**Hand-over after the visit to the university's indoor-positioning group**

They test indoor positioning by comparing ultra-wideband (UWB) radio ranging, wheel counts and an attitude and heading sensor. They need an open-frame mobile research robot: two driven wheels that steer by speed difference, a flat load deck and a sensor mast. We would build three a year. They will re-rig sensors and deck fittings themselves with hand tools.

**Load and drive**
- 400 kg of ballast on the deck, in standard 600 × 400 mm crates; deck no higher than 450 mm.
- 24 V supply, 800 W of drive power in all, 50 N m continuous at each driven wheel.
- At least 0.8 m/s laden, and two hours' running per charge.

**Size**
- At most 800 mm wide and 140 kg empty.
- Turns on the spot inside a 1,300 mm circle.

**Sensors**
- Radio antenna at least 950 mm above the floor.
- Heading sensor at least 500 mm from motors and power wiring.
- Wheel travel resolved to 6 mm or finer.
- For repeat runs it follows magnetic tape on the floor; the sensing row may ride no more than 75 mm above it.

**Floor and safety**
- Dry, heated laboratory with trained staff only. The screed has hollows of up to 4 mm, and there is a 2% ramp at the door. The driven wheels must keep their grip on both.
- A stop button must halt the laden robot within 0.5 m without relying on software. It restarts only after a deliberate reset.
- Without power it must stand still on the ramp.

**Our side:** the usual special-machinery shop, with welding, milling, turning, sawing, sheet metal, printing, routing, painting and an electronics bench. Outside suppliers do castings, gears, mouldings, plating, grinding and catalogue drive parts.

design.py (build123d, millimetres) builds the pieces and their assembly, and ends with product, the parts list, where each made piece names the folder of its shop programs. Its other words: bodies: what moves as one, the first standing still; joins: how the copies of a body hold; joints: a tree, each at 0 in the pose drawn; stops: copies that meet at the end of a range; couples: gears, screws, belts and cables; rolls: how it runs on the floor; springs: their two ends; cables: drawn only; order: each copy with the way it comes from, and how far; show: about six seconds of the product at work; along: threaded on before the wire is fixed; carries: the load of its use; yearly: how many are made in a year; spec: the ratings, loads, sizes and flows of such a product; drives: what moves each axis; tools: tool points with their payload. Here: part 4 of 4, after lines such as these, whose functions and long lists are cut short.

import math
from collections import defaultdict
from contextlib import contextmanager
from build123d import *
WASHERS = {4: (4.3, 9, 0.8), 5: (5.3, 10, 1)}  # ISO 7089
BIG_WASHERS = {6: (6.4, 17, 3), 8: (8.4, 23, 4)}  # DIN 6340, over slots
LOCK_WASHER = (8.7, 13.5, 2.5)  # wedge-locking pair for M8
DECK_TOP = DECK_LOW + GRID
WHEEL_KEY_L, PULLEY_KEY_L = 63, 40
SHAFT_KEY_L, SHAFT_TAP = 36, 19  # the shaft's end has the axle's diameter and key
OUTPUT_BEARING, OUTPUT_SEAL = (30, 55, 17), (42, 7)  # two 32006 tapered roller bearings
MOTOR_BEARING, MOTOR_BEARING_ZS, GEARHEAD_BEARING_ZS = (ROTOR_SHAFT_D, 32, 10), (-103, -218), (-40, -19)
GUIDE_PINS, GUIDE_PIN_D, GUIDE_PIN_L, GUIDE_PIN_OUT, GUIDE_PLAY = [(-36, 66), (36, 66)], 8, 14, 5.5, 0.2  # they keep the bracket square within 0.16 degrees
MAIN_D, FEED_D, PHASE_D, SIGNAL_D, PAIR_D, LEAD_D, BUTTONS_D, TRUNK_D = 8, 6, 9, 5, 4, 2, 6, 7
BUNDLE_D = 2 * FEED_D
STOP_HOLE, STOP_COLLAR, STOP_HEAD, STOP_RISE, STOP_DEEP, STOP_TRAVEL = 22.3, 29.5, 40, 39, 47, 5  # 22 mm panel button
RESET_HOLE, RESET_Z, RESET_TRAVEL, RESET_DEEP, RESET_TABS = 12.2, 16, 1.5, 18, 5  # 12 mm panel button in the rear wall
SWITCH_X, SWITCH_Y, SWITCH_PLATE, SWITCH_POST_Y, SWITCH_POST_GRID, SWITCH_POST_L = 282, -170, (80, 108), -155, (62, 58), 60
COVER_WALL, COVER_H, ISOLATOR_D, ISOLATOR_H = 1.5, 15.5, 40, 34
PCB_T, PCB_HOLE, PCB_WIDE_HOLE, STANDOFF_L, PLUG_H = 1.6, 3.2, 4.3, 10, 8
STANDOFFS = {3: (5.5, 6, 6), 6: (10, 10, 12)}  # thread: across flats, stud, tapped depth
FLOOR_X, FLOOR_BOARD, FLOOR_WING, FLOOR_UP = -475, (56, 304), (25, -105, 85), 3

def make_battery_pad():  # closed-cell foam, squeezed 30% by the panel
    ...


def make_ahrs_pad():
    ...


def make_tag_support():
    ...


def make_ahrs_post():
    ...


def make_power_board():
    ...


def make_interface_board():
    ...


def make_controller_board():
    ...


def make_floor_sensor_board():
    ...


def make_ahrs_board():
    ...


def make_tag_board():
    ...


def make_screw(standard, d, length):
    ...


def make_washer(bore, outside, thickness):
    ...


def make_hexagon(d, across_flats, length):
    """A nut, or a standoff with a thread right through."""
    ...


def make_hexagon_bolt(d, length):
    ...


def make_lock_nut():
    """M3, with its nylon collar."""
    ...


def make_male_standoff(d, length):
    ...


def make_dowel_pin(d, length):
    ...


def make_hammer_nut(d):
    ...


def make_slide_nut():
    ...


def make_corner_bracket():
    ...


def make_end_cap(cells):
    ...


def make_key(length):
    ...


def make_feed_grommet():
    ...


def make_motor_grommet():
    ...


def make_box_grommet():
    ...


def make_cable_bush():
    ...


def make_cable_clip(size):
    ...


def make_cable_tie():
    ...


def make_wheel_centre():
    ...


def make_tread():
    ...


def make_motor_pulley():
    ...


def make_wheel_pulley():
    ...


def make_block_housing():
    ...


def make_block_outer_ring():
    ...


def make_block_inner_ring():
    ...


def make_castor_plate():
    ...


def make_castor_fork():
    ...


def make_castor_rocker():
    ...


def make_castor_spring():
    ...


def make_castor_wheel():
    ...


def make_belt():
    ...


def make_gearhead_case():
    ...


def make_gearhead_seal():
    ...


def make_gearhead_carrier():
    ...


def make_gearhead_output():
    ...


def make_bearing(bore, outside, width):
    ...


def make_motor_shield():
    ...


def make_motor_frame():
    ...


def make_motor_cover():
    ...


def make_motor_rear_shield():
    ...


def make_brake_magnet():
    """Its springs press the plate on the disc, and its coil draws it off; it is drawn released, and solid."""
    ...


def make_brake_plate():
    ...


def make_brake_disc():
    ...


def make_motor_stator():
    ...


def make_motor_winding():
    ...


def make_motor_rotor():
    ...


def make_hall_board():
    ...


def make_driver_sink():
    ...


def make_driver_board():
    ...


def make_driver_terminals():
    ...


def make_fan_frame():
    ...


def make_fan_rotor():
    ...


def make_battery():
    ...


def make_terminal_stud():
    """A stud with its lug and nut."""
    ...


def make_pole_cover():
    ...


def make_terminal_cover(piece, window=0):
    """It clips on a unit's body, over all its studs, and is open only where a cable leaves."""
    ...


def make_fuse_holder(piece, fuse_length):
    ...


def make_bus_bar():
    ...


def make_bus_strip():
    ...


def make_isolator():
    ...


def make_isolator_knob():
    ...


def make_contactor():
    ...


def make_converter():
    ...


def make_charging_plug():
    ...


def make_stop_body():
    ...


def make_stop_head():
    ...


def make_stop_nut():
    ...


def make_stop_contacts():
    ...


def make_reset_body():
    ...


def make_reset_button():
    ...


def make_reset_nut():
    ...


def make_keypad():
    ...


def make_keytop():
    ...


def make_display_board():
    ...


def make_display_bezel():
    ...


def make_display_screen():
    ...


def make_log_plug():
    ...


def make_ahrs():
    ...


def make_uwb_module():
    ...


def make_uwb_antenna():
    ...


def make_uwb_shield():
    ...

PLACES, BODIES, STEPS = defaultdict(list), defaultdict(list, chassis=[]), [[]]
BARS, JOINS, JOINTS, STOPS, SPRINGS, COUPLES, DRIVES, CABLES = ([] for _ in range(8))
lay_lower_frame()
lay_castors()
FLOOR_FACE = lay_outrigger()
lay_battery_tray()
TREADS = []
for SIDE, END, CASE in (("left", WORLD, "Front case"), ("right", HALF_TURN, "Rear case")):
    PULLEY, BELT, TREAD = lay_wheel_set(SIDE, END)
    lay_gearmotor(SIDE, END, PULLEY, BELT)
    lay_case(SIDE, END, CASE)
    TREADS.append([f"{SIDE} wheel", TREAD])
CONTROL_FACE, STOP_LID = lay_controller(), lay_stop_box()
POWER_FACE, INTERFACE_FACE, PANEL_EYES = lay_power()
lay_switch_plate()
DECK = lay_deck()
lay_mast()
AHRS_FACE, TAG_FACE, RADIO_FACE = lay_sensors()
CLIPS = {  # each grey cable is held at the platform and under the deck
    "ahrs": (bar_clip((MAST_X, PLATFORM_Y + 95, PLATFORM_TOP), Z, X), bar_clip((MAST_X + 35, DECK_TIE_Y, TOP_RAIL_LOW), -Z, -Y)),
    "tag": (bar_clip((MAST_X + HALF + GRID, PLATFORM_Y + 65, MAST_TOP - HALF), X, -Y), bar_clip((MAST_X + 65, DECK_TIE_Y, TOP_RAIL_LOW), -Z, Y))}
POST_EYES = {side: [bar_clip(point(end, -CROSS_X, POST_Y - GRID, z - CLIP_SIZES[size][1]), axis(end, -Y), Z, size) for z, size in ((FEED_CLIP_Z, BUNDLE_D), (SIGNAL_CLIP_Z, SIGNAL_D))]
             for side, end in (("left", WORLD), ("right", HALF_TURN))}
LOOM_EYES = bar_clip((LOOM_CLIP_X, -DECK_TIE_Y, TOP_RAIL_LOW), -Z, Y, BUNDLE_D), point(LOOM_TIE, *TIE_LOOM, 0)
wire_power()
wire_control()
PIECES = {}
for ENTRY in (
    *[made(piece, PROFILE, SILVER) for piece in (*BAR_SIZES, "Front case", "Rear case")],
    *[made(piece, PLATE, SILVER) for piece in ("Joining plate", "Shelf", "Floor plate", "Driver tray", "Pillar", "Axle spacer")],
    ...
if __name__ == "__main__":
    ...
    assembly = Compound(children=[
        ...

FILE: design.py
        *[at * piece for piece in [make_battery_pad()] for at in PLACES["Battery pad"]],  # Battery pad
        *[at * piece for piece in [make_ahrs_pad()] for at in PLACES["AHRS pad"]],  # AHRS pad
        *[at * piece for piece in [make_ahrs_post()] for at in PLACES["AHRS post"]],  # AHRS post
        *[at * piece for piece in [make_power_board()] for at in PLACES["Power board"]],  # Power board
        *[at * piece for piece in [make_floor_sensor_board()] for at in PLACES["Floor sensor board"]],  # Floor sensor board
        *[at * piece for piece in [make_tag_board()] for at in PLACES["Tag board"]],  # Tag board
        *[at * piece for piece in [make_interface_board()] for at in PLACES["Interface board"]],  # Interface board
        *[at * piece for piece in [make_controller_board()] for at in PLACES["Controller board"]],  # Controller board
        *[at * piece for piece in [make_ahrs_board()] for at in PLACES["AHRS board"]],  # AHRS board
        *[at * piece for piece in [make_tag_support()] for at in PLACES["Tag support"]],  # Tag support
        *[at * piece for piece in [make_corner_bracket()] for at in PLACES["Corner bracket"]],  # Corner bracket
        *[at * piece for piece in [make_end_cap(1)] for at in PLACES["End cap"]],  # End cap
        *[at * piece for piece in [make_end_cap(2)] for at in PLACES["Wide end cap"]],  # Wide end cap
        *[at * piece for piece in [make_hammer_nut(4)] for at in PLACES["Hammer nut M4"]],  # Hammer nut M4
        *[at * piece for piece in [make_hammer_nut(6)] for at in PLACES["Hammer nut M6"]],  # Hammer nut M6
        *[at * piece for piece in [make_slide_nut()] for at in PLACES["Slide nut M8"]],  # Slide nut M8
        *[at * piece for piece in [make_screw("ISO7380", 4, 10)] for at in PLACES["Button screw M4x10"]],  # Button screw M4x10
        *[at * piece for piece in [make_screw("ISO7380", 4, 12)] for at in PLACES["Button screw M4x12"]],  # Button screw M4x12
        *[at * piece for piece in [make_screw("ISO7380", 4, 25)] for at in PLACES["Button screw M4x25"]],  # Button screw M4x25
        *[at * piece for piece in [make_screw("ISO7380", 4, 8)] for at in PLACES["Button screw M4x8"]],  # Button screw M4x8
        *[at * piece for piece in [make_screw("ISO7380", 5, 8)] for at in PLACES["Button screw M5x8"]],  # Button screw M5x8
        *[at * piece for piece in [make_screw("ISO7380", 8, 25)] for at in PLACES["Button screw M8x25"]],  # Button screw M8x25
        *[at * piece for piece in [make_screw("ISO4762", 4, 10)] for at in PLACES["Cap screw M4x10"]],  # Cap screw M4x10
        *[at * piece for piece in [make_screw("ISO4762", 4, 30)] for at in PLACES["Cap screw M4x30"]],  # Cap screw M4x30
        *[at * piece for piece in [make_screw("ISO4762", 4, 55)] for at in PLACES["Cap screw M4x55"]],  # Cap screw M4x55
        *[at * piece for piece in [make_screw("ISO4762", 6, 10)] for at in PLACES["Cap screw M6x10"]],  # Cap screw M6x10
        *[at * piece for piece in [make_screw("ISO4762", 6, 16)] for at in PLACES["Cap screw M6x16"]],  # Cap screw M6x16
        *[at * piece for piece in [make_screw("ISO4762", 8, 16)] for at in PLACES["Cap screw M8x16"]],  # Cap screw M8x16
        *[at * piece for piece in [make_screw("ISO4762", 8, 30)] for at in PLACES["Cap screw M8x30"]],  # Cap screw M8x30
        *[at * piece for piece in [make_screw("ISO4762", 8, 50)] for at in PLACES["Cap screw M8x50"]],  # Cap screw M8x50
        *[at * piece for piece in [make_screw("ISO10642", 6, 12)] for at in PLACES["Countersunk screw M6x12"]],  # Countersunk screw M6x12
        *[at * piece for piece in [make_screw("ISO10642", 8, 20)] for at in PLACES["Countersunk screw M8x20"]],  # Countersunk screw M8x20
        *[at * piece for piece in [make_hexagon_bolt(6, 25)] for at in PLACES["Hexagon screw M6x25"]],  # Hexagon screw M6x25
        *[at * piece for piece in [make_hexagon_bolt(8, 12)] for at in PLACES["Hexagon screw M8x12"]],  # Hexagon screw M8x12
        *[at * piece for piece in [make_screw("ISO7045", 3, 12)] for at in PLACES["Pan screw M3x12"]],  # Pan screw M3x12
        *[at * piece for piece in [make_screw("ISO7045", 3, 6)] for at in PLACES["Pan screw M3x6"]],  # Pan screw M3x6
        *[at * piece for piece in [make_screw("ISO7045", 3, 8)] for at in PLACES["Pan screw M3x8"]],  # Pan screw M3x8
        *[at * piece for piece in [make_screw("ISO4026", 6, 5)] for at in PLACES["Set screw M6x5"]],  # Set screw M6x5
        *[at * piece for piece in [make_hexagon(4, 7, 3.2)] for at in PLACES["Nut M4"]],  # Nut M4
        *[at * piece for piece in [make_hexagon(6, 10, 5.2)] for at in PLACES["Nut M6"]],  # Nut M6
        *[at * piece for piece in [make_lock_nut()] for at in PLACES["Lock nut M3"]],  # Lock nut M3
        *[at * piece for piece in [make_dowel_pin(GUIDE_PIN_D, GUIDE_PIN_L)] for at in PLACES["Guide pin"]],  # Guide pin
        *[at * piece for piece in [make_washer(*WASHERS[4])] for at in PLACES["Washer M4"]],  # Washer M4
        *[at * piece for piece in [make_washer(*WASHERS[5])] for at in PLACES["Washer M5"]],  # Washer M5
        *[at * piece for piece in [make_washer(*BIG_WASHERS[6])] for at in PLACES["Large washer M6"]],  # Large washer M6
        *[at * piece for piece in [make_washer(*BIG_WASHERS[8])] for at in PLACES["Large washer M8"]],  # Large washer M8
        *[at * piece for piece in [make_washer(*LOCK_WASHER)] for at in PLACES["Lock washer M8"]],  # Lock washer M8
        *[at * piece for piece in [make_washer(PCB_HOLE, 6, FLOOR_UP)] for at in PLACES["Spacer"]],  # Spacer
        *[at * piece for piece in [make_male_standoff(3, STANDOFF_L)] for at in PLACES["Male standoff M3x10"]],  # Male standoff M3x10
        *[at * piece for piece in [make_male_standoff(6, SWITCH_POST_L)] for at in PLACES["Male standoff M6x60"]],  # Male standoff M6x60
        *[at * piece for piece in [make_hexagon(3, STANDOFFS[3][0], 12)] for at in PLACES["Standoff M3x12"]],  # Standoff M3x12
        *[at * piece for piece in [make_hexagon(3, STANDOFFS[3][0], 20)] for at in PLACES["Standoff M3x20"]],  # Standoff M3x20
        *[at * piece for piece in [make_key(SHAFT_KEY_L)] for at in PLACES["Key 8x7x36"]],  # Key 8x7x36
        *[at * piece for piece in [make_key(PULLEY_KEY_L)] for at in PLACES["Key 8x7x40"]],  # Key 8x7x40
        *[at * piece for piece in [make_key(WHEEL_KEY_L)] for at in PLACES["Key 8x7x63"]],  # Key 8x7x63

        *[at * piece for piece in [make_feed_grommet()] for at in PLACES["Feed grommet"]],  # Feed grommet
        *[at * piece for piece in [make_motor_grommet()] for at in PLACES["Motor grommet"]],  # Motor grommet
        *[at * piece for piece in [make_box_grommet()] for at in PLACES["Box grommet"]],  # Box grommet
        *[at * piece for piece in [make_cable_bush()] for at in PLACES["Cable bush"]],  # Cable bush
        *[at * piece for piece in [make_cable_clip(SIGNAL_D)] for at in PLACES["Cable clip"]],  # Cable clip
        *[at * piece for piece in [make_cable_clip(MAIN_D)] for at in PLACES["Cable clip 8"]],  # Cable clip 8
        *[at * piece for piece in [make_cable_clip(BUNDLE_D)] for at in PLACES["Cable clip 12"]],  # Cable clip 12
        *[at * piece for piece in [make_cable_tie()] for at in PLACES["Cable tie"]],  # Cable tie
        *[at * piece for piece in [make_block_housing()] for at in PLACES["Block housing"]],  # Block housing
        *[at * piece for piece in [make_block_outer_ring()] for at in PLACES["Block outer ring"]],  # Block outer ring
        *[at * piece for piece in [make_block_inner_ring()] for at in PLACES["Block inner ring"]],  # Block inner ring
        *[at * piece for piece in [make_castor_plate()] for at in PLACES["Castor plate"]],  # Castor plate
        *[at * piece for piece in [make_castor_fork()] for at in PLACES["Castor fork"]],  # Castor fork
        *[at * piece for piece in [make_castor_rocker()] for at in PLACES["Castor rocker"]],  # Castor rocker
        *[at * piece for piece in [make_castor_spring()] for at in PLACES["Castor spring"]],  # Castor spring
        *[at * piece for piece in [make_castor_wheel()] for at in PLACES["Castor wheel"]],  # Castor wheel
        *[at * piece for piece in [make_wheel_centre()] for at in PLACES["Wheel centre"]],  # Wheel centre
        *[at * piece for piece in [make_tread()] for at in PLACES["Tread"]],  # Tread
        *[at * piece for piece in [make_motor_pulley()] for at in PLACES["Motor pulley"]],  # Motor pulley
        *[at * piece for piece in [make_wheel_pulley()] for at in PLACES["Wheel pulley"]],  # Wheel pulley
        *[at * piece for piece in [make_belt()] for at in PLACES["Belt"]],  # Belt
        *[at * piece for piece in [make_gearhead_case()] for at in PLACES["Gearhead case"]],  # Gearhead case
        *[at * piece for piece in [make_gearhead_seal()] for at in PLACES["Gearhead seal"]],  # Gearhead seal
        *[at * piece for piece in [make_bearing(*OUTPUT_BEARING)] for at in PLACES["Gearhead bearing"]],  # Gearhead bearing
        *[at * piece for piece in [make_gearhead_output()] for at in PLACES["Gearhead output"]],  # Gearhead output
        *[at * piece for piece in [make_gearhead_carrier()] for at in PLACES["Gearhead carrier"]],  # Gearhead carrier
        *[at * piece for piece in [make_motor_shield()] for at in PLACES["Motor shield"]],  # Motor shield
        *[at * piece for piece in [make_motor_frame()] for at in PLACES["Motor frame"]],  # Motor frame
        *[at * piece for piece in [make_motor_rear_shield()] for at in PLACES["Motor rear shield"]],  # Motor rear shield
        *[at * piece for piece in [make_motor_cover()] for at in PLACES["Motor cover"]],  # Motor cover
        *[at * piece for piece in [make_bearing(*MOTOR_BEARING)] for at in PLACES["Motor bearing"]],  # Motor bearing
        *[at * piece for piece in [make_motor_stator()] for at in PLACES["Motor stator"]],  # Motor stator
        *[at * piece for piece in [make_motor_winding()] for at in PLACES["Motor winding"]],  # Motor winding
        *[at * piece for piece in [make_motor_rotor()] for at in PLACES["Motor rotor"]],  # Motor rotor
        *[at * piece for piece in [make_hall_board()] for at in PLACES["Hall board"]],  # Hall board
        *[at * piece for piece in [make_brake_magnet()] for at in PLACES["Brake magnet"]],  # Brake magnet
        *[at * piece for piece in [make_brake_plate()] for at in PLACES["Brake plate"]],  # Brake plate
        *[at * piece for piece in [make_brake_disc()] for at in PLACES["Brake disc"]],  # Brake disc
        *[at * piece for piece in [make_driver_sink()] for at in PLACES["Driver sink"]],  # Driver sink
        *[at * piece for piece in [make_driver_board()] for at in PLACES["Driver board"]],  # Driver board
        *[at * piece for piece in [make_driver_terminals()] for at in PLACES["Driver terminals"]],  # Driver terminals
        *[at * piece for piece in [make_fan_frame()] for at in PLACES["Fan frame"]],  # Fan frame
        *[at * piece for piece in [make_fan_rotor()] for at in PLACES["Fan rotor"]],  # Fan rotor
        *[at * piece for piece in [make_battery()] for at in PLACES["Battery"]],  # Battery
        *[at * piece for piece in [make_terminal_stud()] for at in PLACES["Battery pole"]],  # Battery pole
        *[at * piece for piece in [make_pole_cover()] for at in PLACES["Pole cover"]],  # Pole cover
        *[at * piece for piece in [make_fuse_holder("Fuse holder", 20)] for at in PLACES["Fuse holder"]],  # Fuse holder
        *[at * piece for piece in [make_terminal_stud()] for at in PLACES["Fuse holder stud"]],  # Fuse holder stud
        *[at * piece for piece in [make_terminal_cover("Fuse holder")] for at in PLACES["Fuse holder cover"]],  # Fuse holder cover
        *[at * piece for piece in [make_fuse_holder("Control fuse holder", 6)] for at in PLACES["Control fuse holder"]],  # Control fuse holder
        *[at * piece for piece in [make_terminal_stud()] for at in PLACES["Control fuse holder stud"]],  # Control fuse holder stud
        *[at * piece for piece in [make_terminal_cover("Control fuse holder")] for at in PLACES["Control fuse holder cover"]],  # Control fuse holder cover
        *[at * piece for piece in [make_bus_bar()] for at in PLACES["Bus bar"]],  # Bus bar
        *[at * piece for piece in [make_bus_strip()] for at in PLACES["Bus strip"]],  # Bus strip
        *[at * piece for piece in [make_terminal_cover("Bus bar")] for at in PLACES["Bus bar cover"]],  # Bus bar cover
        *[at * piece for piece in [make_isolator()] for at in PLACES["Isolator"]],  # Isolator
        *[at * piece for piece in [make_isolator_knob()] for at in PLACES["Isolator knob"]],  # Isolator knob
        *[at * piece for piece in [make_terminal_stud()] for at in PLACES["Isolator stud"]],  # Isolator stud
        *[at * piece for piece in [make_terminal_cover("Isolator", ISOLATOR_D + 0.4)] for at in PLACES["Isolator cover"]],  # Isolator cover
        *[at * piece for piece in [make_contactor()] for at in PLACES["Contactor"]],  # Contactor
        *[at * piece for piece in [make_terminal_stud()] for at in PLACES["Contactor stud"]],  # Contactor stud
        *[at * piece for piece in [make_terminal_cover("Contactor")] for at in PLACES["Contactor cover"]],  # Contactor cover
        *[at * piece for piece in [make_converter()] for at in PLACES["Converter"]],  # Converter
        *[at * piece for piece in [make_charging_plug()] for at in PLACES["Charging plug"]],  # Charging plug
        *[at * piece for piece in [make_stop_body()] for at in PLACES["Stop body"]],  # Stop body
        *[at * piece for piece in [make_stop_head()] for at in PLACES["Stop head"]],  # Stop head
        *[at * piece for piece in [make_stop_nut()] for at in PLACES["Stop nut"]],  # Stop nut
        *[at * piece for piece in [make_stop_contacts()] for at in PLACES["Stop contacts"]],  # Stop contacts
        *[at * piece for piece in [make_reset_body()] for at in PLACES["Reset body"]],  # Reset body
        *[at * piece for piece in [make_reset_button()] for at in PLACES["Reset button"]],  # Reset button
        *[at * piece for piece in [make_reset_nut()] for at in PLACES["Reset nut"]],  # Reset nut
        *[at * piece for piece in [make_keypad()] for at in PLACES["Keypad"]],  # Keypad
        *[at * piece for piece in [make_keytop()] for at in PLACES["Keytop"]],  # Keytop
        *[at * piece for piece in [make_display_board()] for at in PLACES["Display board"]],  # Display board
        *[at * piece for piece in [make_display_bezel()] for at in PLACES["Display bezel"]],  # Display bezel
        *[at * piece for piece in [make_display_screen()] for at in PLACES["Display screen"]],  # Display screen
        *[at * piece for piece in [make_log_plug()] for at in PLACES["Log plug"]],  # Log plug
        *[at * piece for piece in [make_ahrs()] for at in PLACES["AHRS"]],  # AHRS
        *[at * piece for piece in [make_uwb_module()] for at in PLACES["UWB module"]],  # UWB module
        *[at * piece for piece in [make_uwb_shield()] for at in PLACES["UWB shield"]],  # UWB shield
        *[at * piece for piece in [make_uwb_antenna()] for at in PLACES["UWB antenna"]],  # UWB antenna
    ])

product = {
    "name": "Open-frame research AGV with UWB tag and AHRS",
    "yearly": 3,
    "pieces": PIECES,
    "bodies": dict(BODIES),
    # Every fixing screw that goes into metal, the axle's and the pulley's end screws above all, is set with medium thread-locker; these joins aren't listed
    "joins": JOINS,
    "joints": JOINTS,
    "stops": STOPS,
    "springs": SPRINGS,
    # The belts run open. Each pulls 1.1 kN at rated torque and 2.2 kN at peak, which puts 6.5 kN on the gearhead's front bearing (44 kN static)
    #   and 100 MPa on its key. The inner pillow block stands in the tray's notch; the outer one is set square to it with a gauge from the cross member.
    # To change a belt: back off its jack screw, take out the bracket's six screws, lift it off its pins and slide the gearmotor inward;
    #   unbolt the inner block alone and tilt the axle in the outer one, until the belt passes under the block.
    "couples": COUPLES,
    # 1.28 N m x 50 x 0.81 (gearhead) x 0.97 (belt) = 50 N m at 59.6 rpm, or 333 N at 0.936 m/s for each wheel.
    #   525 kg take 130 N to roll and 263 N to gain 0.5 m/s2: 29 N m a wheel.
    # Each brake closes without current: 1.3 N m x 50 = 65 N m at the wheel, 83 with the gearing's friction.
    #   They stop 525 kg from full speed in 0.3 m, at 0.19 to 0.24 g, and hold them on a slope of 17%.
    "drives": DRIVES,
    # The castors' springs take 400 N of the empty robot's 1200, and 1020 at the end of their travel: the drive wheels keep the floor
    #   in a hollow of 6, with a sill of 12 under one pair of castors, and at the foot of a 3.5% ramp; laden, their treads give 1 of that.
    "rolls": {"along": [-1, 0, 0], "wheels": TREADS + [[f"castor wheel {n}", f"Castor wheel-{n}"] for n in range(1, 5)]},
    "tools": [{"on": DECK[1], "at": [0, 0, DECK_TOP], "payload_kg": 400}],
    "carries": [{"on": DECK, "newtons": 3924}],
    # 24 V, 40 A (100 A for seconds): two 12 V batteries in series, 60 A fuse, isolator, on 10 mm2; minus returns over the bus bar. Every stud has a cover.
    #   The charging socket hangs on the fuse's output, so that the batteries charge with the isolator off. All power wire is rated for 105 C.
    # 24 V switched, 2 x 20 A: contactor to each driver on 6 mm2. Each driver feeds its motor (3 x 4 mm2), its Hall sensors (5 V, shielded) and its fan (0.1 A).
    # 24 V control, 1.4 A: 6 mm2 from the contactor's input to the 5 A fuse, and 0.75 mm2 on to the power board. The stop button's closed contact, in series with
    #   the self-holding relay, feeds the contactor's coil (0.25 A) and both brakes (2 x 0.3 A, each on 2 x 1 mm2 from the power board).
    #   Pressing it, like any loss of supply, cuts the drivers' power, switches their bridges off and lets the brakes close, with no software between.
    #   They stay so until the button is let go and the reset button behind it is pressed.
    # 12 V, 0.7 A: power board to the converter, and on to the interface board; from there to the drivers' logic, and to the controller, the floor sensor,
    #   the AHRS board and the tag board, each with its own 5 V regulator.
    # Signals: each driver's speed, direction and two Hall lines, the battery's voltage and the stop state go through the interface board to the controller;
    #   the floor sensor, keypad, display and log lead plug into the controller; the AHRS and the tag hang on the two grey cables.
    #   The controller's run line enables the drivers and releases the brakes: it is low at a standstill, on a driver's fault and after the watchdog's reset.
    # The lugs, the plugs on the cables and the ribbons' width aren't drawn
    "cables": CABLES,
    # The batteries come out upward once the two middle deck bars are off, the ties slid outward and the panel unplugged and lifted.
    # A castor is swung aside for its second screw. The terminal covers are listed with their units, but go on after the lugs
    "order": STEPS[0],
    "show": [{"move": {"reset button": RESET_TRAVEL}, "seconds": 0.2}, {"move": {"reset button": 0}, "seconds": 0.2}, {"light": True, "seconds": 0.3},
             {"move": {"roll": 900}, "seconds": 2}, {"move": {f"castor {n}": 180 for n in range(1, 5)}, "seconds": 0.6}, {"move": {"roll": 0}, "seconds": 2},
             {"move": {"stop button": STOP_TRAVEL}, "seconds": 0.3}],
    "spec": {"grams": 125000, "volts": 24, "watts": 800, "loads": [{"joint": "left wheel", "newton_metres": 50}]},
}
